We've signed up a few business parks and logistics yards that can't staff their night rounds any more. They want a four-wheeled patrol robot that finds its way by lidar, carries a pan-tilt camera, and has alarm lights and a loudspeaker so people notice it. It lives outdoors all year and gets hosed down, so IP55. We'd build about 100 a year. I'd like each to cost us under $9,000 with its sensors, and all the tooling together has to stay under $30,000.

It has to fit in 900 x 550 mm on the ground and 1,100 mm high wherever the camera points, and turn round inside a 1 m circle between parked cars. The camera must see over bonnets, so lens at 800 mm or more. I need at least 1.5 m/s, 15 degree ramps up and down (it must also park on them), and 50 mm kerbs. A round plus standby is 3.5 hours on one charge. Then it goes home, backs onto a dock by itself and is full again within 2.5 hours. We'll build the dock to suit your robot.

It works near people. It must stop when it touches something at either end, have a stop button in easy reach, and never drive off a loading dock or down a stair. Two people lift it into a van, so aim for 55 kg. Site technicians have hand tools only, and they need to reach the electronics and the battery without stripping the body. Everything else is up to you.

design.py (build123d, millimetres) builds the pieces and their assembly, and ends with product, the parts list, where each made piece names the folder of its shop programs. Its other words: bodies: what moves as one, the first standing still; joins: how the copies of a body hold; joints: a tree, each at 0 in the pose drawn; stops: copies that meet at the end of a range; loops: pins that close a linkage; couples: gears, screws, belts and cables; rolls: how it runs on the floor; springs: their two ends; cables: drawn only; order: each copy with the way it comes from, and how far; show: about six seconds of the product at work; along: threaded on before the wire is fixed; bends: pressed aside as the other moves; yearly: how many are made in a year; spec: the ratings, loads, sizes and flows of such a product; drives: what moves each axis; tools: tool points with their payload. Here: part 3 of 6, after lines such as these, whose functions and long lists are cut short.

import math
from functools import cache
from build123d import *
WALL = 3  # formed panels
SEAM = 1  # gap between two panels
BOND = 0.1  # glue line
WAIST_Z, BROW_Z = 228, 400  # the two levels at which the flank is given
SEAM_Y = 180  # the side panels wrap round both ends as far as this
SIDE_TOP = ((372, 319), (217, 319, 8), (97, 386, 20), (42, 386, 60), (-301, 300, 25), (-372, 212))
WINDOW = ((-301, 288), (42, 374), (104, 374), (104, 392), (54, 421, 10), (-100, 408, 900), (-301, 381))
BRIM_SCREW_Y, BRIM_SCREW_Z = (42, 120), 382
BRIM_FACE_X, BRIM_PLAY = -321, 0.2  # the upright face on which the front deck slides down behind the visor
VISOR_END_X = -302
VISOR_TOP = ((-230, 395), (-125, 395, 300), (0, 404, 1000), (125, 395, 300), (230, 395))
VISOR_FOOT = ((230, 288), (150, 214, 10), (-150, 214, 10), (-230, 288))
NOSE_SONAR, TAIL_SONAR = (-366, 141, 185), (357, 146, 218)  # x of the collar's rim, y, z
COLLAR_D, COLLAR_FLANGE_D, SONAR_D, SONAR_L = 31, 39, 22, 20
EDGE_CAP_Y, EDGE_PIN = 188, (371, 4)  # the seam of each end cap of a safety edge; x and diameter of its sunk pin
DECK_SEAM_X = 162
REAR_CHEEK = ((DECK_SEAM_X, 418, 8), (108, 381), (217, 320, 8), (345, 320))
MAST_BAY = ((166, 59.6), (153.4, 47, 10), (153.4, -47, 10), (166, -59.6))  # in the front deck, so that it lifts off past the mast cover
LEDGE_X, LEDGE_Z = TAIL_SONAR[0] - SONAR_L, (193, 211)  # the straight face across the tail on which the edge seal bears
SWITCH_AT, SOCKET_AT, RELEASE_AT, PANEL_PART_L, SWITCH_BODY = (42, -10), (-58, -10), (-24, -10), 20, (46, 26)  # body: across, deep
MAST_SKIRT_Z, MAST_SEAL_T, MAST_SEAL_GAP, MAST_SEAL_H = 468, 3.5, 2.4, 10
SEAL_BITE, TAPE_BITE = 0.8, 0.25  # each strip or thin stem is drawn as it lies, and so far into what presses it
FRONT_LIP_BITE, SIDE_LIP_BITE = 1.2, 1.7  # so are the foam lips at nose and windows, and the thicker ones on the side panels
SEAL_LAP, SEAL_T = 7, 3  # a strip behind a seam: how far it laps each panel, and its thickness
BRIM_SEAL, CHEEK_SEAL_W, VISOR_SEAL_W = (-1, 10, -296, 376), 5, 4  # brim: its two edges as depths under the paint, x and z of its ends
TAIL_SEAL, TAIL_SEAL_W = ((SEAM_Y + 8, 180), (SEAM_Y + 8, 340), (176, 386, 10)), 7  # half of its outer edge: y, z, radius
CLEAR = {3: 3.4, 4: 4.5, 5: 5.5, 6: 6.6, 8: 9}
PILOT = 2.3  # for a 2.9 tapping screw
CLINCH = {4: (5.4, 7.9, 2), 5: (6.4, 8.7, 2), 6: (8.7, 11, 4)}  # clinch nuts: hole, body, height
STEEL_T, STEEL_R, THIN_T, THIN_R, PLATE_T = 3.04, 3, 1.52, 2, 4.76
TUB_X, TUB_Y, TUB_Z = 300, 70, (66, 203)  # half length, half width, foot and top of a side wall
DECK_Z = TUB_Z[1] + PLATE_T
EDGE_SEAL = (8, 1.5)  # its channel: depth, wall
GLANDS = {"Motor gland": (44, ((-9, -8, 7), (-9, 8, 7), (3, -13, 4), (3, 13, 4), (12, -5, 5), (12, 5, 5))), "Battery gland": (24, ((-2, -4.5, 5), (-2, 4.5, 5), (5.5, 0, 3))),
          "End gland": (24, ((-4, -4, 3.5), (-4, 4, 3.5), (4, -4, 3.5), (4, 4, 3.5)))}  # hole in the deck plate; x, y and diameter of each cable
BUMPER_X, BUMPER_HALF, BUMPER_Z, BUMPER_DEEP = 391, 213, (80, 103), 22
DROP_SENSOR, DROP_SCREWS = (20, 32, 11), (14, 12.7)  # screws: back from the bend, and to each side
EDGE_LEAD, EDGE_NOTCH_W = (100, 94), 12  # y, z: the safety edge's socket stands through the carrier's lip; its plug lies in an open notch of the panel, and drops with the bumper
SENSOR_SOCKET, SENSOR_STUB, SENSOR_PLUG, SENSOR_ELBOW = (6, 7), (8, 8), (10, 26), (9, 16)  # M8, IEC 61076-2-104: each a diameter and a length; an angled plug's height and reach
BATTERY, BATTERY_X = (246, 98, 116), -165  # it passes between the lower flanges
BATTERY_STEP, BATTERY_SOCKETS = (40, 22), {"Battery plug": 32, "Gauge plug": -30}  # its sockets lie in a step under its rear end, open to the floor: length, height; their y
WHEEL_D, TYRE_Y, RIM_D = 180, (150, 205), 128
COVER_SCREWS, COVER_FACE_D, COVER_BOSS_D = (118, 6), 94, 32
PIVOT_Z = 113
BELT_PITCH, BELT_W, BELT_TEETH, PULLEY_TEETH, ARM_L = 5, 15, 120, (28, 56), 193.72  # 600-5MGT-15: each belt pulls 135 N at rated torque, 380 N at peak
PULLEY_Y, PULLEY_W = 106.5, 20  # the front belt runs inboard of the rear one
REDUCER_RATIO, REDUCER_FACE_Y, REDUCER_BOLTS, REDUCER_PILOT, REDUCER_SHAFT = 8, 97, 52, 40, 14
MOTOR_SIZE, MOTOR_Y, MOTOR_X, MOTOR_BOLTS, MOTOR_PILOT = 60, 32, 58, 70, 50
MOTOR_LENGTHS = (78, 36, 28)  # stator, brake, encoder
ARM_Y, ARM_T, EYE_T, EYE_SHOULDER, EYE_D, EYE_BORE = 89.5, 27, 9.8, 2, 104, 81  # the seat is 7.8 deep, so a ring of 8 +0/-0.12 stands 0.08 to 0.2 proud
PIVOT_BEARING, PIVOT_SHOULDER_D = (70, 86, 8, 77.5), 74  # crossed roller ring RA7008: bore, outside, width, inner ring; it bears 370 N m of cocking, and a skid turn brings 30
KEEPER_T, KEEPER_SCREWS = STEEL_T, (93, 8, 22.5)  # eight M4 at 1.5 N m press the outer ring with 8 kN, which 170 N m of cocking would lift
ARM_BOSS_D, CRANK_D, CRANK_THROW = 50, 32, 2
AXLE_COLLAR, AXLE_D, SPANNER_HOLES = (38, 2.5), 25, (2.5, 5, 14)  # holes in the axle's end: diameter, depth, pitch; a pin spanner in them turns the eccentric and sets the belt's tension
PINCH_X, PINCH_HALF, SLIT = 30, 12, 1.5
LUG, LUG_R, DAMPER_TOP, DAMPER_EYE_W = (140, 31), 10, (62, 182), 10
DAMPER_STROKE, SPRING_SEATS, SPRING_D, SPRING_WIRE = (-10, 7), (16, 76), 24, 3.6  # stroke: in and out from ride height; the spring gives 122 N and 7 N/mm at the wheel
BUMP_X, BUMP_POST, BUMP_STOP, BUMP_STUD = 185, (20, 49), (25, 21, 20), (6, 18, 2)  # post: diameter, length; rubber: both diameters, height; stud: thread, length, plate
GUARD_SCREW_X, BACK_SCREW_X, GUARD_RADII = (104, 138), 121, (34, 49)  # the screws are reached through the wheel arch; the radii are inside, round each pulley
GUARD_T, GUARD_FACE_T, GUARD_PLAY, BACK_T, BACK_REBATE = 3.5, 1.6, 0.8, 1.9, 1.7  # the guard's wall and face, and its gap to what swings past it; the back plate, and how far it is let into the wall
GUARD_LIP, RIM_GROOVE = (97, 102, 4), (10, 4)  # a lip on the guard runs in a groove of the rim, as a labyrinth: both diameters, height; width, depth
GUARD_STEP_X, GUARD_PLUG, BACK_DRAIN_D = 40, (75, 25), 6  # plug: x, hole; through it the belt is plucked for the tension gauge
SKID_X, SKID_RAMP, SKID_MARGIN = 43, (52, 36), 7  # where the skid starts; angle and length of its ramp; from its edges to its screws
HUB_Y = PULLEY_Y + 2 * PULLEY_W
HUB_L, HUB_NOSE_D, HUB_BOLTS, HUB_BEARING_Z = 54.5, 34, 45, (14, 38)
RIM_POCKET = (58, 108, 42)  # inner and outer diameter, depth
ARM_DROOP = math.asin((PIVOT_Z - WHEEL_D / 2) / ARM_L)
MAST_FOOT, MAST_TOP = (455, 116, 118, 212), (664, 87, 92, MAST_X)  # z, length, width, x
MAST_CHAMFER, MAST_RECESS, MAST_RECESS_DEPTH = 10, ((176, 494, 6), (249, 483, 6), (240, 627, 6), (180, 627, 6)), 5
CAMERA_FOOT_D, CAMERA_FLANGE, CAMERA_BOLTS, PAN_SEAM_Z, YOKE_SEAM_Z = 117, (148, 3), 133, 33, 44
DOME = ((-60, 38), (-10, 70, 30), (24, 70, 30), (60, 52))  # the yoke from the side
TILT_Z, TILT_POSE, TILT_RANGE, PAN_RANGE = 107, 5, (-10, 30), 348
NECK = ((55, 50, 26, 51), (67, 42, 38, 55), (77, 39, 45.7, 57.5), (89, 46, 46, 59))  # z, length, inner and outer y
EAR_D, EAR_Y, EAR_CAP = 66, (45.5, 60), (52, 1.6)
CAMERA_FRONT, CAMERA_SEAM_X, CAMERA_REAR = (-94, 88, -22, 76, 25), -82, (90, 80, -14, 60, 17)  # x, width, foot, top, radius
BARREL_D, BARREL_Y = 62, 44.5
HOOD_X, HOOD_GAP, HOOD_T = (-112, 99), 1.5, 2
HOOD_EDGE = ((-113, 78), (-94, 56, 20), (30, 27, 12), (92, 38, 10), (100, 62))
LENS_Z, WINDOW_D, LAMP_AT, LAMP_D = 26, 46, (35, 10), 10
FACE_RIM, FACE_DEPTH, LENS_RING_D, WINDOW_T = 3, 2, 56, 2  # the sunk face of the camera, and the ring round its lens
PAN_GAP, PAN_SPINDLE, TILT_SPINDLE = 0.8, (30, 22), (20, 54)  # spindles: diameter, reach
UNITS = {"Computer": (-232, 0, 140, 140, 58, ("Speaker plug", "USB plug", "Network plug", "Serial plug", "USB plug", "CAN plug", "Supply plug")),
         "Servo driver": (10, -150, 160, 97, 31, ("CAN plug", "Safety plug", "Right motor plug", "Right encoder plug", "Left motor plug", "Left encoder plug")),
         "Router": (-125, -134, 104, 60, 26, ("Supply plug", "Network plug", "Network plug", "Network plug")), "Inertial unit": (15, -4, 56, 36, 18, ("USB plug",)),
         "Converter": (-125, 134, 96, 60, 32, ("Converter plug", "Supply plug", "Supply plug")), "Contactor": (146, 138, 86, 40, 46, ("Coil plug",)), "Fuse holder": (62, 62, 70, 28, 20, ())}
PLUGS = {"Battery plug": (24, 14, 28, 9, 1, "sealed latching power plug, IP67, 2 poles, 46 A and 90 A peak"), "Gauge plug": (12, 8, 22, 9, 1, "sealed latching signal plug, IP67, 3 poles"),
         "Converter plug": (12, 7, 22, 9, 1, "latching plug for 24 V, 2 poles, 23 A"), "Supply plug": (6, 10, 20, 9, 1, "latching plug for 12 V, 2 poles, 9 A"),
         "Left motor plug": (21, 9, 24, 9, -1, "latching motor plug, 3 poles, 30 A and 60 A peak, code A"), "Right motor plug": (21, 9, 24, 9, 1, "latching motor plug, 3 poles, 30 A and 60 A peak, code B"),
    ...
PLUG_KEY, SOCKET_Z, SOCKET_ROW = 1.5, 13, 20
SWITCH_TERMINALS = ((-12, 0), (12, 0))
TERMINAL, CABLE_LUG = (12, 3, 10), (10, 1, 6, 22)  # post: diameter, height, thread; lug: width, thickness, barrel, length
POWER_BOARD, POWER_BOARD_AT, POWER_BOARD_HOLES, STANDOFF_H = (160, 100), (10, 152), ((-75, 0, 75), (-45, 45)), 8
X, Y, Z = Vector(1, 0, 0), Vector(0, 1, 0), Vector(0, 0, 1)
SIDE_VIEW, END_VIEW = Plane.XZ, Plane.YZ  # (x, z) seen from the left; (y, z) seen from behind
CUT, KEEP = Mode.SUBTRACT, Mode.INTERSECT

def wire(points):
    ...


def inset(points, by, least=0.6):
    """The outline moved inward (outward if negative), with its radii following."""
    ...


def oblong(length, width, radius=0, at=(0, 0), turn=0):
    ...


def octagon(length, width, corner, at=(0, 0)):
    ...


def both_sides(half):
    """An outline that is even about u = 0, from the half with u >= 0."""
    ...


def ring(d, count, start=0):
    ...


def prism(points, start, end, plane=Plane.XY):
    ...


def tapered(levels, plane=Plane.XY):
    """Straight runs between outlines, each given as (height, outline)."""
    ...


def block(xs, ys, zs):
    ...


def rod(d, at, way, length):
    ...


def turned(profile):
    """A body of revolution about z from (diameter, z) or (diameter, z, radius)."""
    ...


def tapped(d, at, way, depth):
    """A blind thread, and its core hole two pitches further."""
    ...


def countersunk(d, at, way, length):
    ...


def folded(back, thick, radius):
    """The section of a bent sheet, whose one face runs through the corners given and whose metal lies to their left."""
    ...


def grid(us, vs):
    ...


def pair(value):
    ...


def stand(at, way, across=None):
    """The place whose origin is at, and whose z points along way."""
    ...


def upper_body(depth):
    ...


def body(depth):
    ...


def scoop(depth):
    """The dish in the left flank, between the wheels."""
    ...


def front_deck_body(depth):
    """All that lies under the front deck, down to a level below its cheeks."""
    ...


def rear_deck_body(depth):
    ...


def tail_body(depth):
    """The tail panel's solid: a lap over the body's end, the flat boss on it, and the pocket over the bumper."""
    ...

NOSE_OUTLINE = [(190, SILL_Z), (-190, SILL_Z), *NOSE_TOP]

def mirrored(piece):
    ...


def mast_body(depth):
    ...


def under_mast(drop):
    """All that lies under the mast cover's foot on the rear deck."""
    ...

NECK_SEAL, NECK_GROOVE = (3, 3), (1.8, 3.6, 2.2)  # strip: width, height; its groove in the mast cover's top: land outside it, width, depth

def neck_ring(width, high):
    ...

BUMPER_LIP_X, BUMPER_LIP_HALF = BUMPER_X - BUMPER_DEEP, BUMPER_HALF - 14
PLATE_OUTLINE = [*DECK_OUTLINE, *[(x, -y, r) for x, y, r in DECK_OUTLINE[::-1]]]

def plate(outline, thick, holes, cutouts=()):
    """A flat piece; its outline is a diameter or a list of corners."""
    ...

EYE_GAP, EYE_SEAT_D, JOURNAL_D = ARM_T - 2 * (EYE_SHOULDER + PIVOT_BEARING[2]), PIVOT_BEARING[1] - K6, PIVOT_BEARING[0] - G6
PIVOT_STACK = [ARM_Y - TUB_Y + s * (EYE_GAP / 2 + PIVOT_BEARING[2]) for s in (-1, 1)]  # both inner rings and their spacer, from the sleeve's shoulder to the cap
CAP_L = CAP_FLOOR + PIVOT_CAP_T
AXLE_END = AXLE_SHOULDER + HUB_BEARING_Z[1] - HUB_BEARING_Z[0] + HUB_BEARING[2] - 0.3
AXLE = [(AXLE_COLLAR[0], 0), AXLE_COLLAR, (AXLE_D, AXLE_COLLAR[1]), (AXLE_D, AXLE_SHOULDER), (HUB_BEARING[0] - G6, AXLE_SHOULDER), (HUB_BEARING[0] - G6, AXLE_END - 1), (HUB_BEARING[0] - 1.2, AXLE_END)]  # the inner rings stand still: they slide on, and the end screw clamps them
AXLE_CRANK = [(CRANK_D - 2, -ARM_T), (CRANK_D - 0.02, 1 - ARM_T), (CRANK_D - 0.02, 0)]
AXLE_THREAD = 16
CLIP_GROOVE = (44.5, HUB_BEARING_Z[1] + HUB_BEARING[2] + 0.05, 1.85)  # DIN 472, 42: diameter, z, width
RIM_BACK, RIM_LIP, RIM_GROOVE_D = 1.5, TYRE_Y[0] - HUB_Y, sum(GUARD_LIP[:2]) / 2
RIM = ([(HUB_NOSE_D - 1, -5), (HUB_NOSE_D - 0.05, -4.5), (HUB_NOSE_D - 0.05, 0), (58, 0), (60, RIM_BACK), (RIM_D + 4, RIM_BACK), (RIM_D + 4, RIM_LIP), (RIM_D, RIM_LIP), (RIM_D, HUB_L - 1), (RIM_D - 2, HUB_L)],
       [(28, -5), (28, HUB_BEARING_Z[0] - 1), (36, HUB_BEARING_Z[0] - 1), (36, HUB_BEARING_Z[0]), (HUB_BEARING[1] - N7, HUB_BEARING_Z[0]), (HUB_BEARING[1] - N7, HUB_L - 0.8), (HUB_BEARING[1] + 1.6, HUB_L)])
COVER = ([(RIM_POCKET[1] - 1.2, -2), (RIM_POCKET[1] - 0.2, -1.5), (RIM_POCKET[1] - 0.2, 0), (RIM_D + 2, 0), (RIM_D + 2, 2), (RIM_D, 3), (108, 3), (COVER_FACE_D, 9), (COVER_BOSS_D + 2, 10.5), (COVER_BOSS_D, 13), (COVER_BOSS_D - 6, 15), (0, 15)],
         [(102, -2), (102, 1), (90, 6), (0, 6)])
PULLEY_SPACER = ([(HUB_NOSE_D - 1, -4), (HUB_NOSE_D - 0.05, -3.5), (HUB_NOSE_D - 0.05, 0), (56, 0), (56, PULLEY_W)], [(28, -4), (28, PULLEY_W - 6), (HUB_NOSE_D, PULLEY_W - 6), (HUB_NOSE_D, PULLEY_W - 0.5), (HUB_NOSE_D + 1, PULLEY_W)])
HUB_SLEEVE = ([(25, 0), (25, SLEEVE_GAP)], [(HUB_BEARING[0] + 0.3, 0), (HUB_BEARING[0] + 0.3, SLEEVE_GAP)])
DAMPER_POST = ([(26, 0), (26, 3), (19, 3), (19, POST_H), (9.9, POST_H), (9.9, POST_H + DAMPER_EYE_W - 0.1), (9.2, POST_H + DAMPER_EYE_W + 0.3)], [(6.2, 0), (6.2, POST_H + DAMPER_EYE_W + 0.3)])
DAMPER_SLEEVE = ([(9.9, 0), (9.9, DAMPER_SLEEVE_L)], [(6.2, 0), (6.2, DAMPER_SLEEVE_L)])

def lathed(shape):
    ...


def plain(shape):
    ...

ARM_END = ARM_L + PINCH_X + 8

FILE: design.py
ARM_OUTLINE = [(-EYE_D / 2, -EYE_D / 2, EYE_D / 2 - 0.1), (17, -EYE_D / 2, EYE_D / 2 - 4), (70, -20, 40), (ARM_L - 42, -16, 40), (ARM_L - 10, CRANK_THROW - ARM_BOSS_D / 2, 25), (ARM_L + 10, CRANK_THROW - ARM_BOSS_D / 2, 20), (ARM_L + 20, CRANK_THROW - PINCH_HALF, 9),
               (ARM_END, CRANK_THROW - PINCH_HALF, 3), (ARM_END, CRANK_THROW + PINCH_HALF, 3), (ARM_L + 20, CRANK_THROW + PINCH_HALF, 9), (ARM_L + 10, CRANK_THROW + ARM_BOSS_D / 2, 20), (LUG[0] + 22, CRANK_THROW + ARM_BOSS_D / 2, 12), (LUG[0] + 8, LUG[1] + LUG_R, 10),
               (LUG[0] - 8, LUG[1] + LUG_R, 10), (LUG[0] - 26, 18, 20), (70, 20, 40), (17, EYE_D / 2, EYE_D / 2 - 4), (-EYE_D / 2, EYE_D / 2, EYE_D / 2 - 0.1)]
LAP_X, LUG_FOOT, LUG_T = EYE_D / 2 + 4, 19, (ARM_T - DAMPER_EYE_W) / 2 - 0.1
LUG_RELIEF = oblong(76, 50, 9, (LUG[0] - 6, LUG_FOOT + 25))
ARM_POCKET, ARM_POCKET_DEPTH = oblong(34, 20, 9, (80, -1)), 20
CASE_SCREWS = [(x, 0) for x in (*GUARD_SCREW_X, BACK_SCREW_X)]


def make_swing_arm():
    """Its eye is halved, so that a leading and a trailing arm share one sleeve."""
    low = -ARM_T / 2
    with BuildPart() as arm:
        add(prism(ARM_OUTLINE, low, -low))
        add([block((-60, LAP_X), pair(60), (low + EYE_T, 20)), prism(LUG_RELIEF, low + LUG_T, 20), prism(ARM_POCKET, -low - ARM_POCKET_DEPTH, 20)], mode=CUT)
        add([rod(EYE_BORE, (0, 0, low), Z, ARM_T), rod(CRANK_D, (ARM_L, CRANK_THROW, low), Z, ARM_T), rod(6, (*LUG, low), Z, ARM_T), *(rod(5, (*at, low), Z, ARM_T) for at in CASE_SCREWS)], mode=CUT)
        add([rod(EYE_SEAT_D, (0, 0, low + EYE_T), -Z, EYE_T - EYE_SHOULDER), *(rod(4, (*at, low), Z, EYE_T) for at in ring(*KEEPER_SCREWS))], mode=CUT)
        add(block((ARM_L, ARM_END), (CRANK_THROW - SLIT / 2, CRANK_THROW + SLIT / 2), pair(20)), mode=CUT)
        add([rod(CLEAR[6], (ARM_L + PINCH_X, CRANK_THROW, 0), -Y, 20), rod(6, (ARM_L + PINCH_X, CRANK_THROW, 0), Y, 20)], mode=CUT)
    return arm.part


def make_keeper_ring():
    """The presser flange of a pivot bearing: its rim lands on the arm, and its bore clamps the split outer ring all round."""
    with BuildPart() as keeper:
        add(plate(EYE_D, KEEPER_T, [(0, 0, EYE_BORE)]))
        add([countersunk(4, (*at, KEEPER_T), -Z, KEEPER_T) for at in ring(*KEEPER_SCREWS)], mode=CUT)
    return keeper.part


BUMP_THREADS = (BUMP_STUD[1] + 2, 11)  # M6 below, M4 above


def make_bump_post():
    """Hangs under the side wall's flange, and holds the bump stop 13 mm over the arm."""
    across, length = BUMP_POST
    with BuildPart() as hanger:
        add(rod(across, (0, 0, 0), Z, length))
        add([*tapped(BUMP_STUD[0], (0, 0, 0), Z, BUMP_THREADS[0]), *tapped(4, (0, 0, length), -Z, BUMP_THREADS[1])], mode=CUT)
    return hanger.part


# Each belt runs in a closed case that swings with its arm: a back plate, a guard and a steel skid. Heights count outward from the arm's face.
# At the pivot the front case lies on the pivot cap, and the rear case on the front one.
CASE_Y = ARM_Y + ARM_T / 2
GUARD_TOP, GUARD_FOOT, GUARD_PORT_D = HUB_Y + RIM_BACK - 1 - CASE_Y, 6, 51  # the port passes the drive pulleys
GUARD_LEAN = math.asin((GUARD_RADII[1] - GUARD_RADII[0]) / ARM_L)
BACK_Z = {"front": 0, "rear": PULLEY_W}
BACK_NOSE = {"front": (EYE_D / 2 + GUARD_PLAY, 38), "rear": (GUARD_RADII[0] + GUARD_T + GUARD_PLAY, 16)}  # radius of the plate's hollow end, x of its horns
AXLE_WAYS = {end: (ARM_L, CRANK_THROW, d + 2 * CRANK_THROW + 0.6) for end, d in (("front", AXLE_COLLAR[0]), ("rear", AXLE_D))}  # a hard blow on the skid goes on into the axle here
BACK_DRAIN = Vector(ARM_L, 0) + Vector(0, BACK_DRAIN_D / 2 + 0.3 - GUARD_RADII[1]).rotate(Axis.Z, math.degrees(ARM_DROOP))  # at the lowest point, on the side away from the tyre
CASE_HOLES = [(*at, CLEAR[5]) for at in CASE_SCREWS]
BACK_HOLES = {end: [way, (BACK_DRAIN.X, BACK_DRAIN.Y, BACK_DRAIN_D), *CASE_HOLES] for end, way in AXLE_WAYS.items()}
RAMP_WAY = X.rotate(Axis.Z, SKID_RAMP[0])


def case_side(x, more):
    """The point of a case's lower side at this x, so far outside the guard's inner wall."""
    return x, -(GUARD_RADII[0] + more + x * math.sin(GUARD_LEAN)) / math.cos(GUARD_LEAN)


def case_ramp(along, more):
    """The point of the ramp, so far from where it leaves the round end."""
    return tuple(X * ARM_L + RAMP_WAY.cross(Z) * (GUARD_RADII[1] + more) + RAMP_WAY * along)[:2]


def case_knee(more):
    radius = GUARD_RADII[1] + more
    return *case_ramp(-radius * math.tan((math.radians(SKID_RAMP[0]) + GUARD_LEAN) / 2), more), radius


def with_top(lower):
    return [*lower, *[(p[0], -p[1], *p[2:]) for p in lower[::-1] if p[1]]]


def case_outline(more, prow=False):
    a, b = (r + more for r in GUARD_RADII)
    end = [case_knee(more), (ARM_L + b / RAMP_WAY.Y, 0, 6)] if prow else [(*case_side(ARM_L + b, more), b)]
    return with_top([(*case_side(-a, more), a), *end])


def back_outline(end):
    (radius, horn), b = BACK_NOSE[end], GUARD_RADII[1] + BACK_REBATE
    return with_top([(radius ** 2 / horn, 0, radius), (horn, -math.sqrt(radius ** 2 - horn ** 2)), case_side(horn, BACK_REBATE), (*case_side(ARM_L + b, BACK_REBATE), b)])


def make_front_back_plate():
    return plate(back_outline("front"), BACK_T, BACK_HOLES["front"])


def make_rear_back_plate():
    return plate(back_outline("rear"), BACK_T, BACK_HOLES["rear"])


def make_case_spacer():
    """Sets the rear back plate off its arm, and closes the way round the axle."""
    boss, start = ARM_BOSS_D / 2, GUARD_SCREW_X[0] - 10
    outline = with_top([(start, -14, 8), (ARM_L - 6, -boss, 20), (ARM_L + boss, -boss, boss - 1)])
    return plate([(x, y + CRANK_THROW, r) for x, y, r in outline], BACK_Z["rear"], [AXLE_WAYS["front"], *CASE_HOLES])


def skid_screws(end):
    """Where each screw meets the skid, and the way out of it."""
    outside = GUARD_T + THIN_T
    seats = ((case_side(SKID_X + SKID_MARGIN, outside), -Y.rotate(Axis.Z, -math.degrees(GUARD_LEAN))), (case_ramp(SKID_RAMP[1] - SKID_MARGIN, outside), RAMP_WAY.cross(Z)))
    return [(Vector(*at, z), out) for at, out in seats for z in (BACK_Z[end] + SKID_MARGIN, GUARD_TOP - SKID_MARGIN)]


SKID_LINE = [case_side(SKID_X, GUARD_T + THIN_T), case_knee(GUARD_T + THIN_T), case_ramp(SKID_RAMP[1], GUARD_T + THIN_T)]


def skid(end):
    """Under the guard, and up its prow to the height of the bumper: the wheel rides over a stone on it."""
    with BuildPart() as strip:
        add(prism(folded([p[:2] for p in SKID_LINE], THIN_T, GUARD_RADII[1] + GUARD_T), BACK_Z[end], GUARD_TOP))
        add([rod(CLEAR[3], at + out, -out, THIN_T + 2) for at, out in skid_screws(end)], mode=CUT)
    return strip.part


def make_front_skid():
    return skid("front")


def make_rear_skid():
    return skid("rear")


def belt_guard(end, outside, inside, passing):
    """The same piece serves left and right. outside, inside: its body and its hollow; passing: the room of what it swings over."""
    foot, seat = BACK_Z[end], BACK_Z[end] + BACK_T
    (bore, lip, high), (at, out) = GUARD_LIP, skid_screws(end)[0]
    boss = prism(oblong(8, 8, 2, tuple(at - out * (THIN_T + 5.5))[:2], -math.degrees(GUARD_LEAN)), seat, GUARD_TOP)
    pilots = [rod(PILOT, at, -out, THIN_T + 8.6) for at, out in skid_screws(end)]
    with BuildPart() as guard:
        add(outside)
        add([*inside, *passing, prism(case_outline(BACK_REBATE + 0.3), foot, seat)], mode=CUT)
        add([boss, boss.mirror(Plane.XZ), rod(lip, (ARM_L, 0, GUARD_TOP), Z, high), *(rod(15, (x, 0, seat), Z, GUARD_TOP - seat) for x in GUARD_SCREW_X)])
        add([rod(d, (x, 0, GUARD_TOP - GUARD_FACE_T), Z, 10) for x, d in ((ARM_L, bore), GUARD_PLUG)], mode=CUT)
        add([cut for x in GUARD_SCREW_X for cut in (rod(CLEAR[5], (x, 0, seat), Z, GUARD_TOP), rod(10.4, (x, 0, seat + GUARD_FOOT), Z, GUARD_TOP))], mode=CUT)
        add([*pilots, *(pilot.mirror(Plane.XZ) for pilot in pilots)], mode=CUT)
    return guard.part


def knuckle(radius, horn, top):
    """The room of a round piece at the pivot, squared off where a wall would run out to nothing."""
    return [rod(2 * radius, (0, 0, 0), Z, top + GUARD_PLAY), block((-radius, horn), pair(radius + GUARD_T), (0, top + GUARD_PLAY))]


def make_front_belt_guard():
    """It steps down at the pivot, to pass between the two belts."""
    low = GUARD_TOP - PULLEY_W
    step = lambda wall, face: block((-60, GUARD_STEP_X + wall), pair(60), (low - face, 60))
    outside = prism(case_outline(GUARD_T, prow=True), 0, GUARD_TOP) - step(0, 0)
    inside = [prism(case_outline(0), 0, GUARD_TOP - GUARD_FACE_T) - step(WALL, GUARD_FACE_T), rod(GUARD_PORT_D, (0, 0, 0), Z, low)]
    cap = knuckle(PIVOT_SHOULDER_D / 2 + GUARD_PLAY, 10, TUB_Y + PIVOT_STACK[1] + CAP_L - CASE_Y)
    return belt_guard("front", outside, inside, [*knuckle(*BACK_NOSE["front"], 0), *cap])


def make_rear_belt_guard():
    """Its dome covers the screw in the end of the drive shaft."""
    dome = GUARD_TOP + 7
    outside = [prism(case_outline(GUARD_T, prow=True), BACK_Z["rear"], GUARD_TOP), rod(GUARD_PORT_D + 5, (0, 0, GUARD_TOP), Z, dome - GUARD_TOP)]
    inside = [prism(case_outline(0), 0, GUARD_TOP - GUARD_FACE_T), rod(GUARD_PORT_D, (0, 0, 0), Z, dome - GUARD_FACE_T)]
    return belt_guard("rear", outside, inside, knuckle(*BACK_NOSE["rear"], GUARD_TOP - PULLEY_W))


def make_axle():
    with BuildPart() as axle:
        add(turned([(0, 0), *AXLE, (0, AXLE_END)]))
        add(Pos(0, CRANK_THROW, 0) * turned([(0, -ARM_T), *AXLE_CRANK, (0, 0)]))
        add(tapped(8, (0, 0, AXLE_END), -Z, AXLE_THREAD), mode=CUT)
        add([rod(SPANNER_HOLES[0], (*at, AXLE_END), -Z, SPANNER_HOLES[1]) for at in ring(SPANNER_HOLES[2], 2)], mode=CUT)
    return axle.part


HUB_THREAD, COVER_THREAD = 9.5, 9


def make_rim():
    with BuildPart() as rim:
        add(lathed(RIM))
        add(rod(CLIP_GROOVE[0], (0, 0, CLIP_GROOVE[1]), Z, CLIP_GROOVE[2]), mode=CUT)
        add(turned([(d, z) for d, z in ((RIM_POCKET[0], HUB_L), (RIM_POCKET[0], HUB_L - RIM_POCKET[2]), (RIM_POCKET[1], HUB_L - RIM_POCKET[2]), (RIM_POCKET[1], HUB_L))]), mode=CUT)
        add(turned(oblong(2 * RIM_GROOVE[0], 2 * RIM_GROOVE[1], at=(RIM_GROOVE_D, RIM_BACK))), mode=CUT)
        add([cut for at in ring(*COVER_SCREWS) for cut in tapped(4, (*at, HUB_L), -Z, COVER_THREAD)], mode=CUT)
        add([cut for at in ring(HUB_BOLTS, 4) for cut in tapped(5, (*at, 0), Z, HUB_THREAD)], mode=CUT)
    return rim.part


def make_wheel_cover():
    with BuildPart() as cover:
        add(lathed(COVER))
        add([rod(CLEAR[4], (*at, 0), Z, 3) for at in ring(*COVER_SCREWS)], mode=CUT)
    return cover.part


def make_pulley_spacer():
    with BuildPart() as spacer:
        add(lathed(PULLEY_SPACER))
        add([rod(CLEAR[5], (*at, 0), Z, PULLEY_W) for at in ring(HUB_BOLTS, 4)], mode=CUT)
    return spacer.part


def make_hub_sleeve():
    return plain(HUB_SLEEVE)


def make_damper_post():
    return plain(DAMPER_POST)


def make_damper_sleeve():
    return plain(DAMPER_SLEEVE)


# ---------------------------------------------------------------- the bought pan-tilt camera: its outside, and the spindles on which it turns
def make_camera_foot():
    (flange, thick), (spindle, reach) = CAMERA_FLANGE, PAN_SPINDLE
    with BuildPart() as foot:
        add(turned([(0, 0), (flange, 0), (flange, thick - 1), (flange - 2, thick), (CAMERA_FOOT_D, thick, 1.5), (CAMERA_FOOT_D, PAN_SEAM_Z, 0.6), (spindle, PAN_SEAM_Z), (spindle, PAN_SEAM_Z + reach), (0, PAN_SEAM_Z + reach)]))
        add([rod(CLEAR[4], (*at, 0), Z, thick) for at in ring(CAMERA_BOLTS, 4, 45)], mode=CUT)
        add(socket_room("Network plug", CAMERA_SOCKET), mode=CUT)
    return foot.part

def ear():
    """The yoke's right ear with its neck."""
    inner, outer = EAR_Y
    disc = stand((0, 0, TILT_Z), Y) * turned([(0, inner), (EAR_D, inner, 1), (EAR_D, outer, 4), (0, outer)])
    neck = Solid.make_loft([Pos(0, 0, z) * wire(oblong(length, b - a, 5, (0, (a + b) / 2))) for z, length, a, b in NECK])
    return [disc, neck]


def make_yoke():
    foot = PAN_SEAM_Z + PAN_GAP
    with BuildPart() as yoke:
        add(turned([(0, foot), (CAMERA_FOOT_D, foot), (CAMERA_FOOT_D, 63, 25), (CAMERA_FOOT_D - 34, 79), (0, 79)]) & prism([(-60, 0), *DOME, (60, 0)], -70, 70, SIDE_VIEW))
        add([*ear(), *(part.mirror(Plane.XZ) for part in ear())])
        add(turned(oblong(2, 0.5, at=(CAMERA_FOOT_D, YOKE_SEAM_Z))), mode=CUT)
        add([rod(EAR_CAP[0] + 0.4, (0, s * (EAR_Y[1] - EAR_CAP[1]), TILT_Z), Y * s, 5) for s in (-1, 1)], mode=CUT)
        add([rod(PAN_SPINDLE[0] + 0.1, (0, 0, PAN_SEAM_Z), Z, PAN_SPINDLE[1] + 0.05), rod(TILT_SPINDLE[0] + 0.1, (0, -TILT_SPINDLE[1] - 0.05, TILT_Z), Y, 2 * TILT_SPINDLE[1] + 0.1)], mode=CUT)
    return yoke.part


def make_ear_cap():
    with BuildPart() as cap:
        add(turned([(0, 0), (EAR_CAP[0], 0), (EAR_CAP[0], EAR_CAP[1] - 0.4), (EAR_CAP[0] - 3, EAR_CAP[1] + 0.6), (0, EAR_CAP[1] + 0.6)]))
    return cap.part


def camera_section(x, depth=0):
    share = (x - CAMERA_FRONT[0]) / (CAMERA_REAR[0] - CAMERA_FRONT[0])
    width, foot, top, radius = (a + (b - a) * share for a, b in zip(CAMERA_FRONT[1:], CAMERA_REAR[1:]))
    return oblong(width - 2 * depth, top - foot - 2 * depth, radius - depth, (0, (foot + top) / 2))


def camera_run(stations):
    return tapered([(x, camera_section(x, depth)) for x, depth in stations], END_VIEW)


def make_camera_body():
    rear = CAMERA_REAR[0]
    with BuildPart() as housing:
        add(camera_run([(CAMERA_SEAM_X, 0.5), (CAMERA_SEAM_X + 0.5, 0), (rear - 4, 0), (rear - 1.2, 1.2), (rear, 4)]))
        add(stand((0, 0, 0), Y) * turned([(0, -BARREL_Y), (BARREL_D, -BARREL_Y, 2), (BARREL_D, BARREL_Y, 2), (0, BARREL_Y)]))
        add(rod(TILT_SPINDLE[0], (0, -TILT_SPINDLE[1], 0), Y, 2 * TILT_SPINDLE[1]))
        add(camera_run([(x, -HOOD_GAP) for x in pair(60)]) & block(pair(60), pair(10), (LENS_Z, 100)))  # the hood's seat
    return housing.part


LAMPS_AT = [(y, LENS_Z + z) for y, z in grid(*map(pair, LAMP_AT))]
WINDOW_X, LAMP_X = CAMERA_FRONT[0] + 1, CAMERA_FRONT[0] + FACE_DEPTH


def make_camera_front():
    face = CAMERA_FRONT[0]
    with BuildPart() as front:
        add(camera_run([(face, 1.5), (face + 1.5, 0), (CAMERA_SEAM_X - 0.5, 0), (CAMERA_SEAM_X, 0.5)]))
        add(prism(camera_section(face, FACE_RIM), face, LAMP_X, END_VIEW), mode=CUT)
        add([prism(oblong(LAMP_D + 1, 2 * LAMP_AT[1] + LAMP_D + 2, LAMP_D / 2, (y, LENS_Z)), LAMP_X, LAMP_X + 1, END_VIEW) for y in pair(LAMP_AT[0])], mode=CUT)
        add(stand((face, 0, LENS_Z), X) * turned([(0, 0), (LENS_RING_D - 2, 0), (LENS_RING_D, FACE_DEPTH), (0, FACE_DEPTH)]))
        add(rod(WINDOW_D + 0.2, (WINDOW_X + WINDOW_T, 0, LENS_Z), -X, 5), mode=CUT)
    return front.part


def make_hood():
    with BuildPart() as hood:
        add(camera_run([(x, -HOOD_GAP - HOOD_T) for x in HOOD_X]))
        add(camera_run([(x + s, -HOOD_GAP) for x, s in zip(HOOD_X, (-1, 1))]), mode=CUT)
        add(prism([*HOOD_EDGE, (HOOD_EDGE[-1][0], 100), (HOOD_EDGE[0][0], 100)], -60, 60, SIDE_VIEW), mode=KEEP)
        add(rod(EAR_D + 3, (0, -60, 0), Y, 120), mode=CUT)
    return hood.part


# ---------------------------------------------------------------- bought parts, modelled simply
HEADS = {"ISO4762": {4: (7, 4, 3), 5: (8.5, 5, 4), 6: (10, 6, 5)}, "ISO7380": {3: (5.7, 1.65, 2), 4: (7.6, 2.2, 2.5), 5: (9.5, 2.75, 3), 8: (14, 4.4, 5)},
         "ISO10642": {4: (8.96, 2.48, 2.5), 5: (11.2, 3.1, 3)}, "TAPPING": {2.9: (5.5, 2.4, 1.8)}}  # diameter, height, key


def hexagon(flats):
    return ring(flats / math.cos(math.pi / 6), 6)


@cache
def screw(name):
    kind, size = name.split()
    d, length = map(float, size.lstrip("M").split("x"))
    across, high, key = HEADS[kind][d]
    head = {"ISO4762": [(d, 0), (across, 0), (across, high), (0, high)], "ISO10642": [(d, -high), (across, 0), (0, 0)]}.get(kind, [(d, 0), (across, 0), (across, 0.25 * high), (0.55 * across, high), (0, high)])
    tip = [(0.6, -length), (d, 0.8 * d - length)] if kind == "TAPPING" else [(d, -length)]
    with BuildPart() as piece:
        add(turned([(0, -length), *tip, *head]))
        add(prism(hexagon(key), head[-1][1] - 0.6 * high, high), mode=CUT)
    return piece.part


@cache
def sleeve(outside, bore, start, end):
    return plain(([(outside, start), (outside, end)], [(bore, start), (bore, end)]))


@cache
def nut(d, flats, high):
    return plate(hexagon(flats), high, [(0, 0, d)])


def revolved(profile, cuts=()):
    with BuildPart() as piece:
        add(turned(profile))
        if cuts:
            add(list(cuts), mode=CUT)
    return piece.part


def disc(d, high):
    return revolved([(0, 0), (d, 0), (d, high), (0, high)])


def bearing_inner(size):
    return sleeve(size[3], size[0], 0, size[2])


def bearing_outer(size, gap=0.55):
    return sleeve(size[1], size[3] + gap, 0, size[2])


def clinch_nut(d):
    shank, across, high = CLINCH[d]
    return plain(([(shank, -0.9), (shank, 0), (across, 0), (across, high)], [(d, -0.9), (d, high)]))


def o_ring(bore, cord):
    with BuildPart() as piece:
        Torus((bore + cord) / 2, cord / 2)
    return piece.part


def make_standoff():
    with BuildPart() as piece:
        add([prism(hexagon(5.5), 0, STANDOFF_H), rod(3, (0, 0, 0), -Z, 4.5)])
        add(rod(3, (0, 0, STANDOFF_H), -Z, 6), mode=CUT)
    return piece.part


def make_circlip():
    return revolved([(37, 0), (CLIP_GROOVE[0], 0), (CLIP_GROOVE[0], 1.75), (37, 1.75)], [block((0, 30), pair(5), (0, 2))])


def make_tyre():
    """Solid rubber, with two grooves round it and a row of notches in each shoulder."""
    a, b, r = RIM_LIP, TYRE_Y[1] - HUB_Y, WHEEL_D
    middle = (a + b) / 2
    grooves = [p for z in (middle - 7, middle + 7) for p in ((r, z - 1.5), (r - 4, z - 1), (r - 4, z + 1), (r, z + 1.5))]
    notches = [block((r / 2 - 6, r / 2 + 1), pair(1), (z, z + 12)).rotate(Axis.Z, 10 * k + 5) for k in range(36) for z in (a - 1, b - 11)]
    return revolved([(RIM_D, a), (r, a, 14), *grooves, (r, b, 14), (RIM_D + 12, b), (RIM_D + 4, HUB_L - 0.1), (RIM_D, HUB_L - 0.1)], notches)


PITCH_RADII = [teeth * BELT_PITCH / (2 * math.pi) for teeth in PULLEY_TEETH]
BELT_SPREAD = math.asin((PITCH_RADII[1] - PITCH_RADII[0]) / ARM_L)
BELT_RUN, BELT_PHASE = ARM_L * math.cos(BELT_SPREAD), (BELT_SPREAD - ARM_DROOP) * PITCH_RADII[0]
BELT_LAND, BELT_BACK, BELT_TOOTH = 0.572, 1.168, ((-1.4, 0), (-0.7, 1.7), (0.7, 1.7), (1.4, 0))


def belt_point(s, out):
    """s along the pitch line, clockwise from where it leaves the small pulley; out above it."""
    (r1, r2), up = PITCH_RADII, math.pi / 2 + BELT_SPREAD
    s %= BELT_PITCH * BELT_TEETH
    lower = s - BELT_RUN - 2 * up * r2
    x, r, turn, on = (0, r1, up, s) if s < BELT_RUN else (ARM_L, r2, up - (s - BELT_RUN) / r2, 0) if lower < 0 else (ARM_L, r2, -up, lower) if lower < BELT_RUN else (0, r1, -up - (lower - BELT_RUN) / r1, 0)
    return x + (r + out) * math.cos(turn) + on * math.sin(turn), (r + out) * math.sin(turn) - on * math.cos(turn)


def make_belt():
    wrap = (math.pi + 2 * BELT_SPREAD) * PITCH_RADII[1]
    spots = [belt_point(s, BELT_BACK) for s in (0, BELT_RUN, BELT_RUN + wrap / 2, BELT_RUN + wrap, 2 * BELT_RUN + wrap)]
    back = Wire([Edge.make_line(*spots[:2]), Edge.make_three_point_arc(*spots[1:4]), Edge.make_line(*spots[3:]), Edge.make_three_point_arc(spots[4], (-PITCH_RADII[0] - BELT_BACK, 0), spots[0])])
    teeth = wire([belt_point(BELT_PHASE + k * BELT_PITCH + u, -BELT_LAND - depth) for k in range(BELT_TEETH) for u, depth in BELT_TOOTH])
    with BuildPart() as belt:
        add(Solid.extrude(Pos(0, 0, -BELT_W / 2) * Face(back, [teeth]), Z * BELT_W))
    return belt.part


def pulley(k, cuts):
    """With a groove on +x. Only the small pulley has flanges, so the wheel slides into its slack belt."""
    tip, teeth, flange = PITCH_RADII[k] - BELT_LAND - 0.03, PULLEY_TEETH[k], 0 if k else 1.5
    edge = [Vector(tip - depth, u).normalized().rotate(Axis.Z, 360 * n / teeth) * (tip - depth) for n in range(teeth) for u, depth in ((-1.7, 0), (-1, 2.1), (1, 2.1), (1.7, 0))]
    with BuildPart() as wheel:
        add([prism([(p.X, p.Y) for p in edge], flange, PULLEY_W - flange), *(rod(2 * tip + 5, (0, 0, z), Z, flange) for z in (0, PULLEY_W - flange) if flange)])
        add(cuts, mode=CUT)
    return wheel.part


PULLEY_SUNK = 7.5
KEY = (5, 36, 3)  # DIN 6885: size, length, depth in the shaft


def make_drive_pulley():
    return pulley(0, [rod(REDUCER_SHAFT, (0, 0, 0), Z, PULLEY_W), block((0, REDUCER_SHAFT / 2 + 2.3), pair(KEY[0] / 2), (0, PULLEY_W))])


def make_wheel_pulley():
    return pulley(1, [rod(HUB_NOSE_D, (0, 0, 0), Z, PULLEY_W), *(rod(d, (*at, 0), Z, depth) for at in ring(HUB_BOLTS, 4) for d, depth in ((9.2, PULLEY_SUNK), (CLEAR[5], PULLEY_W)))])


SHAFT_START, SHAFT_END, BEVEL_Z = PULLEY_Y - REDUCER_FACE_Y, HUB_Y - REDUCER_FACE_Y - 0.2, MOTOR_Y - REDUCER_FACE_Y


def key_solid():
    return prism(oblong(KEY[0], KEY[1], KEY[0] / 2 - 0.01, (0, (SHAFT_START + SHAFT_END) / 2)), REDUCER_SHAFT / 2 - KEY[2], REDUCER_SHAFT / 2 - KEY[2] + KEY[0], END_VIEW)


def make_key():
    with BuildPart() as key:
        add(key_solid())
    return key.part


def reducer_shaft(gap):
    """The output with its planet carrier, and the bevel wheel behind it."""
    return turned([(d + 2 * gap * bool(d), z) for d, z in ((0, BEVEL_Z + 6 - gap), (10, BEVEL_Z + 6 - gap), (34, BEVEL_Z + 17 - gap), (34, BEVEL_Z + 20 + gap), (10, BEVEL_Z + 20 + gap), (10, -34 - gap), (46, -34 - gap), (46, -18 + gap), (17, -18 + gap), (17, SHAFT_START), (REDUCER_SHAFT, SHAFT_START), (REDUCER_SHAFT, SHAFT_END), (0, SHAFT_END))])


def reducer_input(gap):
    return turned([(d + 2 * gap * bool(d), z) for d, z in ((0, 6.5 - gap), (10, 6.5 - gap), (32, 17.5 - gap), (32, 21 + gap), (15, 21 + gap), (15, 30 - gap), (28, 30 - gap), (28, MOTOR_X - 4 + gap), (0, MOTOR_X - 4 + gap))])


REDUCER_INPUT = stand((0, 0, BEVEL_Z), X, Z)
MOTOR_HOLES = ring(MOTOR_BOLTS, 4, 45)


def make_reducer_case():
    half = MOTOR_SIZE / 2
    with BuildPart() as case:
        add([rod(MOTOR_SIZE, (0, 0, 0), -Z, 40), rod(REDUCER_PILOT, (0, 0, 0), Z, 3), prism(oblong(MOTOR_SIZE, MOTOR_SIZE, 3, (0, BEVEL_Z)), -half, MOTOR_X, END_VIEW)])
        add([reducer_shaft(0.05), REDUCER_INPUT * reducer_input(0.05), rod(MOTOR_PILOT + 0.05, (MOTOR_X, 0, BEVEL_Z), -X, 4)], mode=CUT)
        add([*(rod(5, (*at, 0), -Z, 14) for at in ring(REDUCER_BOLTS, 4, 45)), *(rod(4, (MOTOR_X, u, BEVEL_Z + v), -X, 11) for u, v in MOTOR_HOLES)], mode=CUT)
    return case.part


def make_reducer_output():
    with BuildPart() as shaft:
        add(reducer_shaft(0))
        add([key_solid(), rod(5, (0, 0, SHAFT_END), -Z, 12)], mode=CUT)
    return shaft.part


def make_reducer_input():
    with BuildPart() as shaft:
        add(reducer_input(0))
        add([rod(REDUCER_SHAFT + 0.02, (0, 0, MOTOR_X), -Z, 25), block(pair(KEY[0] / 2 + 0.01), (0, REDUCER_SHAFT / 2 + 2.3), (MOTOR_X - 25, MOTOR_X))], mode=CUT)
    return shaft.part


def motor_rotor(gap):
    stator, brake, _ = MOTOR_LENGTHS
    rings = ((REDUCER_SHAFT, 24), (31, -14), (12, 8 - stator), (40, -stator - 8), (10, -stator - 13), (30, -stator - brake - 8), (0, -stator - brake - 10))  # shaft, magnets, brake disc, code disc
    profile = [(0, 24)]
    for (d, z), (_, end) in zip(rings, rings[1:]):
        grown = gap * (1 if d > 20 else -1)
        profile += [(d + 2 * gap, z + grown * (z < 0)), (d + 2 * gap, end - grown)]
    return turned([*profile, (0, profile[-1][1])])


def motor_section(start, length, corner):
    with BuildPart() as section:
        add(prism(octagon(MOTOR_SIZE, MOTOR_SIZE, corner), -start - length, -start))
        if not start:
            add([prism(oblong(MOTOR_SIZE, MOTOR_SIZE, 3), -8, 0), rod(MOTOR_PILOT, (0, 0, 0), Z, 3)])
            add([rod(CLEAR[4], (*at, 0), -Z, 8) for at in MOTOR_HOLES], mode=CUT)
        add(motor_rotor(0.05), mode=CUT)
    return section.part


def make_motor_stator():
    return motor_section(0, MOTOR_LENGTHS[0], 17)


def make_motor_brake():
    return motor_section(*MOTOR_LENGTHS[:2], 17)


def make_motor_encoder():
    return motor_section(sum(MOTOR_LENGTHS[:2]), MOTOR_LENGTHS[2], 18)


def make_motor_rotor():
    with BuildPart() as rotor:
        add([motor_rotor(0), block(pair(KEY[0] / 2), (0, REDUCER_SHAFT / 2 + 2), (6, 22))])
    return rotor.part


def arm_place(end, side):
    return stand((0, side * ARM_Y, PIVOT_Z), Y * -end, (end * math.cos(ARM_DROOP), 0, -math.sin(ARM_DROOP)))


DAMPER_L = ((arm_place(1, 1) * Pos(*LUG, 0)).position - Vector(DAMPER_TOP[0], ARM_Y, DAMPER_TOP[1])).length
PISTON_Z = (37, 43)


def make_damper_body():
    """From its upper eye down the z axis."""
    bottom, top = map(sum, zip(PISTON_Z, DAMPER_STROKE))
    with BuildPart() as damper:
        add([rod(18, (-DAMPER_EYE_W / 2, 0, 0), X, DAMPER_EYE_W), turned([(0, 7), (9, 7), (9, SPRING_SEATS[0] - 3), (SPRING_D, SPRING_SEATS[0] - 3), (SPRING_D, SPRING_SEATS[0]), (16, SPRING_SEATS[0]), (16, 58), (0, 58)])])
        add([rod(10, (-9, 0, 0), X, 18), rod(13, (0, 0, bottom), Z, top - bottom), rod(6.1, (0, 0, PISTON_Z[1]), Z, 30)], mode=CUT)
    return damper.part


def make_damper_rod():
    seat = SPRING_SEATS[1]
    with BuildPart() as damper:
        add([rod(18, (-DAMPER_EYE_W / 2, 0, DAMPER_L), X, DAMPER_EYE_W), turned([(0, PISTON_Z[0]), (12.9, PISTON_Z[0]), (12.9, PISTON_Z[1]), (6, PISTON_Z[1]), (6, seat), (SPRING_D, seat), (SPRING_D, seat + 3), (9, seat + 3), (9, DAMPER_L - 7), (0, DAMPER_L - 7)])])
        add(rod(10, (-9, 0, DAMPER_L), X, 18), mode=CUT)
    return damper.part


def make_bump_stop():
    top, tip, high = BUMP_STOP
    return revolved([(0, -high), (tip, -high, 1.5), (top, 0), (0, 0)], [rod(top - 2, (0, 0, 0), -Z, BUMP_STUD[2])])


def make_bump_stud():
    (d, length, thick), across = BUMP_STUD, BUMP_STOP[0] - 2
    return revolved([(0, -thick), (across, -thick), (across, 0), (d, 0), (d, length), (0, length)])


SENSOR_BEAD = (0.35, 4.5, 1)  # the plug's snap ring: height, depth in the socket, length of each flank; its key is left out
EDGE_SOCKET = stand((BUMPER_LIP_X - SENSOR_STUB[1], *EDGE_LEAD), -X)
DROP_SOCKET = (-4, DROP_SENSOR[1] / 2 + SENSOR_STUB[1], 0)


def sensor_socket(mouth):
    (across, deep), (high, at, flank) = SENSOR_SOCKET, SENSOR_BEAD
    return mouth * turned([(0, -deep), (across, -deep), (across, -at - flank), (across + 2 * high, -at), (across, flank - at), (across, 0), (0, 0)])


def sensor_plug_shape(angled):
    (across, length), (rise, reach) = SENSOR_PLUG, SENSOR_ELBOW
    with BuildPart() as housing:
        add(sensor_socket(HOME))
        add([rod(across, (0, 0, 0), Z, rise + across / 2), rod(across - 2, (0, 0, rise), X, reach)] if angled else rod(across, (0, 0, 0), Z, length))
    return housing.part


def make_safety_edge():
    """The rubber switch strip, whose end caps turn back round the carrier."""
    half = [(BUMPER_LIP_X, BUMPER_LIP_HALF + 0.2), (BUMPER_LIP_X - 26, BUMPER_LIP_HALF + 0.2), (BUMPER_LIP_X - 26, BUMPER_HALF, 4), (BUMPER_X - 5, BUMPER_HALF, 18), (BUMPER_X + 2, 0, 2500)]
    outline = [*half, *[(p[0], -p[1], *p[2:]) for p in half[-2::-1]]]
    with BuildPart() as edge:
        add(prism(outline, *BUMPER_Z))
        fillet([e for e in edge.edges() if e.center().X > BUMPER_LIP_X + 1 and e.bounding_box().size.Z < 0.1 or abs(abs(e.center().Y) - BUMPER_HALF) < 0.1 and e.bounding_box().size.Z < 0.1], 3)
        core = prism(oblong(2 * (BUMPER_DEEP - 5), BUMPER_Z[1] - BUMPER_Z[0] - 2, 3, (BUMPER_LIP_X, sum(BUMPER_Z) / 2)), *pair(BUMPER_HALF), SIDE_VIEW)
        add([block((BUMPER_LIP_X, BUMPER_X), (y - SEAM / 2, y + SEAM / 2), BUMPER_Z) - core for y in pair(EDGE_CAP_Y)], mode=CUT)
        add([rod(EDGE_PIN[1], (EDGE_PIN[0], s * (BUMPER_HALF - 2), sum(BUMPER_Z) / 2), Y * s, 2) for s in (-1, 1)], mode=CUT)
        add(EDGE_SOCKET * rod(SENSOR_STUB[0], (0, 0, 0), -Z, SENSOR_STUB[1]))
        add(sensor_socket(EDGE_SOCKET), mode=CUT)
    return edge.part


def plug_outline(kind):
    width, high, _, _, key, _ = PLUGS[kind]
    u, v = key * width / 2, high / 2
    return [(-u, -v), (u, -v), (u, v - PLUG_KEY), (u - key * PLUG_KEY, v), (-u, v)]


def plug_shape(kind):
    with BuildPart() as housing:
        add(prism(inset(plug_outline(kind), -0.015), -PLUGS[kind][3], PLUGS[kind][2] - PLUGS[kind][3]))
    return housing.part


def socket_room(kind, mouth):
    return mouth * prism(plug_outline(kind), -PLUGS[kind][3], 0)


def sockets(name):
    """The plug and the mouth of each socket in a unit's long side; a tall unit has them in two rows."""
    length, width, high, kinds = UNITS[name][2:]
    pitch = (length - 26) / max(len(kinds), 1)
    return [(kind, stand(((k - (len(kinds) - 1) / 2) * pitch, width / 2, SOCKET_Z + SOCKET_ROW * (k % 2) * (high > 50)), Y, -X)) for k, kind in enumerate(kinds)]


CAMERA_SOCKET = stand((0, 0, 0), -Z, X)
BATTERY_MOUTHS = {kind: stand((BATTERY[0] / 2 - BATTERY_STEP[0], y, BATTERY_STEP[1] / 2 - 2), X, Y) for kind, y in BATTERY_SOCKETS.items()}


def make_battery():
    with BuildPart() as pack:
        add(prism(oblong(*BATTERY[:2], 5), 0, BATTERY[2]))
        chamfer(pack.edges().group_by(Axis.Z)[-1], 2)
        add(block((BATTERY[0] / 2 - BATTERY_STEP[0], BATTERY[0]), pair(BATTERY[1]), (0, BATTERY_STEP[1])), mode=CUT)
        add([socket_room(*socket) for socket in BATTERY_MOUTHS.items()], mode=CUT)
    return pack.part


def make_cable_lug():
    width, thick, barrel_d, length = CABLE_LUG
    with BuildPart() as lug:
        add(plate(oblong(width + 7, width, width / 2 - 1, (3.5, 0)), thick, [(0, 0, 5.3)]))
        add(rod(barrel_d, (9, 0, barrel_d / 2 + 0.2), X, length - 9))
    return lug.part


def make_main_switch():
    """Its body lies behind the panel, under z = 0; barrel and key stand through it."""
    (across, deep), (post, high, depth) = SWITCH_BODY, TERMINAL
    with BuildPart() as switch:
        add([prism(oblong(across, across, 8), -deep, 0), rod(22, (0, 0, 0), Z, 10), prism(oblong(6, 19, 2), 10, 26), *(rod(post, (*at, -deep), -Z, high) for at in SWITCH_TERMINALS)])
        add([rod(5, (*at, -deep - high), Z, depth) for at in SWITCH_TERMINALS], mode=CUT)
    return switch.part


def gland(name):
    """A split rubber insert that closes a hole in the deck plate and seals on each cable."""
    hole, ways = GLANDS[name]
    return revolved([(0, -2), (hole - 1, -2), (hole + 1.6, 0), (hole, 0), (hole, PLATE_T), (hole + 5, PLATE_T), (hole + 5, PLATE_T + 2), (0, PLATE_T + 2)], [rod(d, (u, v, -2), Z, PLATE_T + 4) for u, v, d in ways])


def make_edge_seal():
    """Edge trim round the deck plate, as it lies: the panels press its 12 mm bulb to about 8, which closes the bay off from the wheel wells."""
    (deep, wall), bite = EDGE_SEAL, SEAL_BITE
    low, top = TUB_Z[1] - wall, DECK_Z + wall
    with BuildPart() as seal:
        add(body(WALL - bite) & prism(oblong(800, 600), low, top))
        add([scoop(WALL - bite), scoop(WALL - bite).mirror(Plane.XZ), block((LEDGE_X + bite, 400), pair(SEAM_Y - bite), (low, top))], mode=CUT)
        add([rod(COLLAR_FLANGE_D - bite, (NOSE_SONAR[0], y, NOSE_SONAR[2]), X, SONAR_L - bite) for y in pair(NOSE_SONAR[1])], mode=CUT)
        add([prism(inset(PLATE_OUTLINE, deep), low, top), prism(PLATE_OUTLINE, TUB_Z[1], DECK_Z)], mode=CUT)
    return seal.part


def grommet(hole, wall):
    return revolved([(hole - 5, -2), (hole - 1, -2), (hole + 1.6, 0), (hole, 0), (hole, wall), (hole + 5, wall), (hole + 5, wall + 2), (hole - 5, wall + 2)])


def make_guard_plug():
    hole = GUARD_PLUG[1]
    return revolved([(0, -2), (hole - 1, -2), (hole + 1.6, 0), (hole, 0), (hole, GUARD_FACE_T), (hole + 5, GUARD_FACE_T), (hole + 5, GUARD_FACE_T + 1.5), (0, GUARD_FACE_T + 1.5)], [rod(hole - 5, (0, 0, -2), Z, GUARD_FACE_T + 2)])


def make_neck_seal():
    """A foam strip in the mast cover's top, as it lies; the head's floor presses into it."""
    with BuildPart() as seal:
        add(neck_ring(*NECK_SEAL))
    return seal.part


def make_mast_seal():
    """A foam angle strip on the rear deck, as it lies; the mast cover's foot presses into one leg, and its wall slides on the other, which stands inside it"""
    bite = MAST_SEAL_T - MAST_SEAL_GAP
    with BuildPart() as seal:
        add([mast_body(0.2) & under_mast(-bite), mast_body(WALL - bite) & under_mast(MAST_SEAL_GAP - MAST_SEAL_H)])
        add([prism(inset(octagon(*MAST_FOOT[1:3], MAST_CHAMFER, (MAST_FOOT[3], 0)), 7), 440, 490), under_mast(MAST_SEAL_GAP + WALL)], mode=CUT)
        add(under_mast(MAST_SEAL_GAP) & block((DECK_SEAM_X, 300), pair(70), (430, 490)), mode=CUT)  # its ends turn down over the deck's edge
    return seal.part


def under_side_top(rise):
    """All that lies under the side panels' top edge behind the windows, or so far above it."""
    rear, knee, (x, z, _) = SIDE_TOP[:3]
    return prism(inset([rear, knee, (x, z), (0, WAIST_Z), (rear[0], WAIST_Z)], -rise), -260, 260, SIDE_VIEW)


def make_deck_seal():
    """A rubber strip under the rear deck's edge, round the mast cover's skirt and down both cheeks to the side seals, as it lies; the front deck lands on its lip"""
    knee, tip = REAR_CHEEK[:2]
    edge = [knee, tip, (tip[0] - 20, WAIST_Z), (200, WAIST_Z), (200, 520), (DECK_SEAM_X, 520)]
    lip, foot = (prism(inset(edge, lap), -260, 260, SIDE_VIEW) for lap in pair(SEAM + SEAL_LAP))
    with BuildPart() as seal:
        add([lip - foot, prism(both_sides([(62, DECK_SEAM_X), (62, DECK_SEAM_X - SEAL_LAP), (52, MAST_BAY[1][0] - 6)]), 440, 490, Plane((0, 0, 0), -Y, Z))])
        add([under_side_top(SEAM + SEAL_LAP - SEAL_BITE), block((0, WINDOW[2][0] + SEAM), pair(270), (300, 440))], mode=CUT)
        add(front_deck_body(WALL - SEAL_BITE), mode=KEEP)
        add(prism(inset(edge, -BOND), -260, 260, SIDE_VIEW) - rear_deck_body(WALL + BOND), mode=CUT)
        add([rear_deck_body(WALL + SEAL_T), mast_body(0.2)], mode=CUT)
    return seal.part


def make_brim_seal():
    """A hollow strip under the front deck's brim, turned down at both cheeks; the visor's top edge presses it from 11 to about 8."""
    outer, inner, end, foot = BRIM_SEAL
    below = Pos(0, 0, -SEAL_BITE) * prism([*VISOR_TOP, *VISOR_FOOT], -400, -290, END_VIEW)
    with BuildPart() as seal:
        add(upper_body(outer) & block((-400, end), pair(230), (foot, 430)))
        add([upper_body(inner), below & upper_body(WALL + BOND + SEAL_BITE), below & block((-400, end), pair(SEAM_Y + 3), (foot, 430))], mode=CUT)
        add(block((BRIM_FACE_X - BRIM_PLAY, end), pair(BRIM_SCREW_Y[1] + 11), (foot, 430)), mode=CUT)
        add(front_deck_body(WALL + BOND), mode=KEEP)
    return seal.part


@cache
def make_left_cheek_seal():
    """A V strip inside the front deck's cheek, which lands on the top of the side window."""
    top = WINDOW[3:]
    band = [*top, *[(x, z - CHEEK_SEAL_W, *r) for x, z, *r in top[::-1]]]
    with BuildPart() as seal:
        add(prism(band, 170, 240, SIDE_VIEW) & block((BRIM_SEAL[2] + BOND, top[0][0] - 1), pair(250), (350, 440)))
        add(upper_body(WALL + BOND + SEAL_BITE), mode=CUT)
        add(front_deck_body(WALL + BOND), mode=KEEP)
    return seal.part


def make_right_cheek_seal():
    return mirrored(make_left_cheek_seal())


def make_tail_seal():
    """A V strip round the inside of the tail panel, from ledge to ledge; it opens out where the panel's flat middle stands off the rear deck."""
    outline = both_sides(TAIL_SEAL)
    with BuildPart() as seal:
        add(tail_body(WALL + BOND) & prism(outline, 290, 370, END_VIEW))
        add([prism(inset(outline, TAIL_SEAL_W), 290, 370, END_VIEW), block((290, 370), pair(200), (170, LEDGE_Z[1] + BOND)), upper_body(TAPE_BITE)], mode=CUT)
    return seal.part


@cache
def make_left_side_seal():
    """A foam T strip in the side panel's top edge, from the window round to the tail: its stem lies in the seam, and its lip stands up behind both decks, which slide on it"""
    run = block((WINDOW[2][0] - SEAM - SEAL_BITE, 360), (-250, -SEAM_Y), (300, 420))
    with BuildPart() as seal:
        add(((run & under_side_top(SEAM + SEAL_LAP)) - under_side_top(SEAM / 2)) & rear_deck_body(WALL - SIDE_LIP_BITE))
        add(((run & under_side_top(SEAM + TAPE_BITE)) - under_side_top(BOND)) & upper_body(0))
        add(((run & under_side_top(SEAM)) - under_side_top(-SEAL_LAP)) & upper_body(WALL + BOND))
        add(upper_body(WALL + SEAL_T), mode=CUT)
        add(prism(inset(WINDOW, TAPE_BITE), 150, 300, SIDE_VIEW) & upper_body(WALL), mode=CUT)
    return seal.part


def make_right_side_seal():
    return mirrored(make_left_side_seal())


@cache
def make_left_window_seal():
    """A foam T strip in the visor's end: its stem lies in the seam, and the side window slides on its lip"""
    x, zs, ys = WINDOW[0][0], (WINDOW[0][1] - SEAL_BITE, WINDOW[-1][1]), (-260, -150)
    back = 2 * WALL + BOND
    with BuildPart() as seal:
        add(upper_body(back + BOND) & block((VISOR_END_X - SEAL_LAP / 2, x), ys, zs))
        add(upper_body(WALL + BOND) & block((VISOR_END_X, x + TAPE_BITE), ys, zs))
        add(upper_body(back - FRONT_LIP_BITE) & block((x, x + SEAL_LAP), ys, zs))
        add(upper_body(back + SEAL_T), mode=CUT)
    return seal.part


def make_right_window_seal():
    return mirrored(make_left_window_seal())


@cache
def make_left_nose_seal():
    """A foam T strip in the nose's edge, from the edge seal up to the visor's: its stem lies in the seam, and the side panel slides on its lip"""
    xs, zs, edge = (-400, -300), (DECK_Z + EDGE_SEAL[1] - SEAL_BITE, 300), SEAM - SEAM_Y
    with BuildPart() as seal:
        add(upper_body(WALL + BOND) & block(xs, (-SEAM_Y, edge + SEAL_LAP), zs))
        add(upper_body(WALL - FRONT_LIP_BITE) & block(xs, (-SEAM_Y - SEAL_LAP, edge), zs))
        add([upper_body(WALL + SEAL_T), prism(inset([*VISOR_TOP, *VISOR_FOOT], SEAL_BITE - VISOR_SEAL_W), -400, -290, END_VIEW)], mode=CUT)
        add((body(0) & block(xs, (-SEAM_Y - TAPE_BITE, edge), (LEDGE_Z[0], 300)) & prism(NOSE_OUTLINE, -400, -290, END_VIEW)) - body(WALL - TAPE_BITE))
    return seal.part


def make_right_nose_seal():
    return mirrored(make_left_nose_seal())
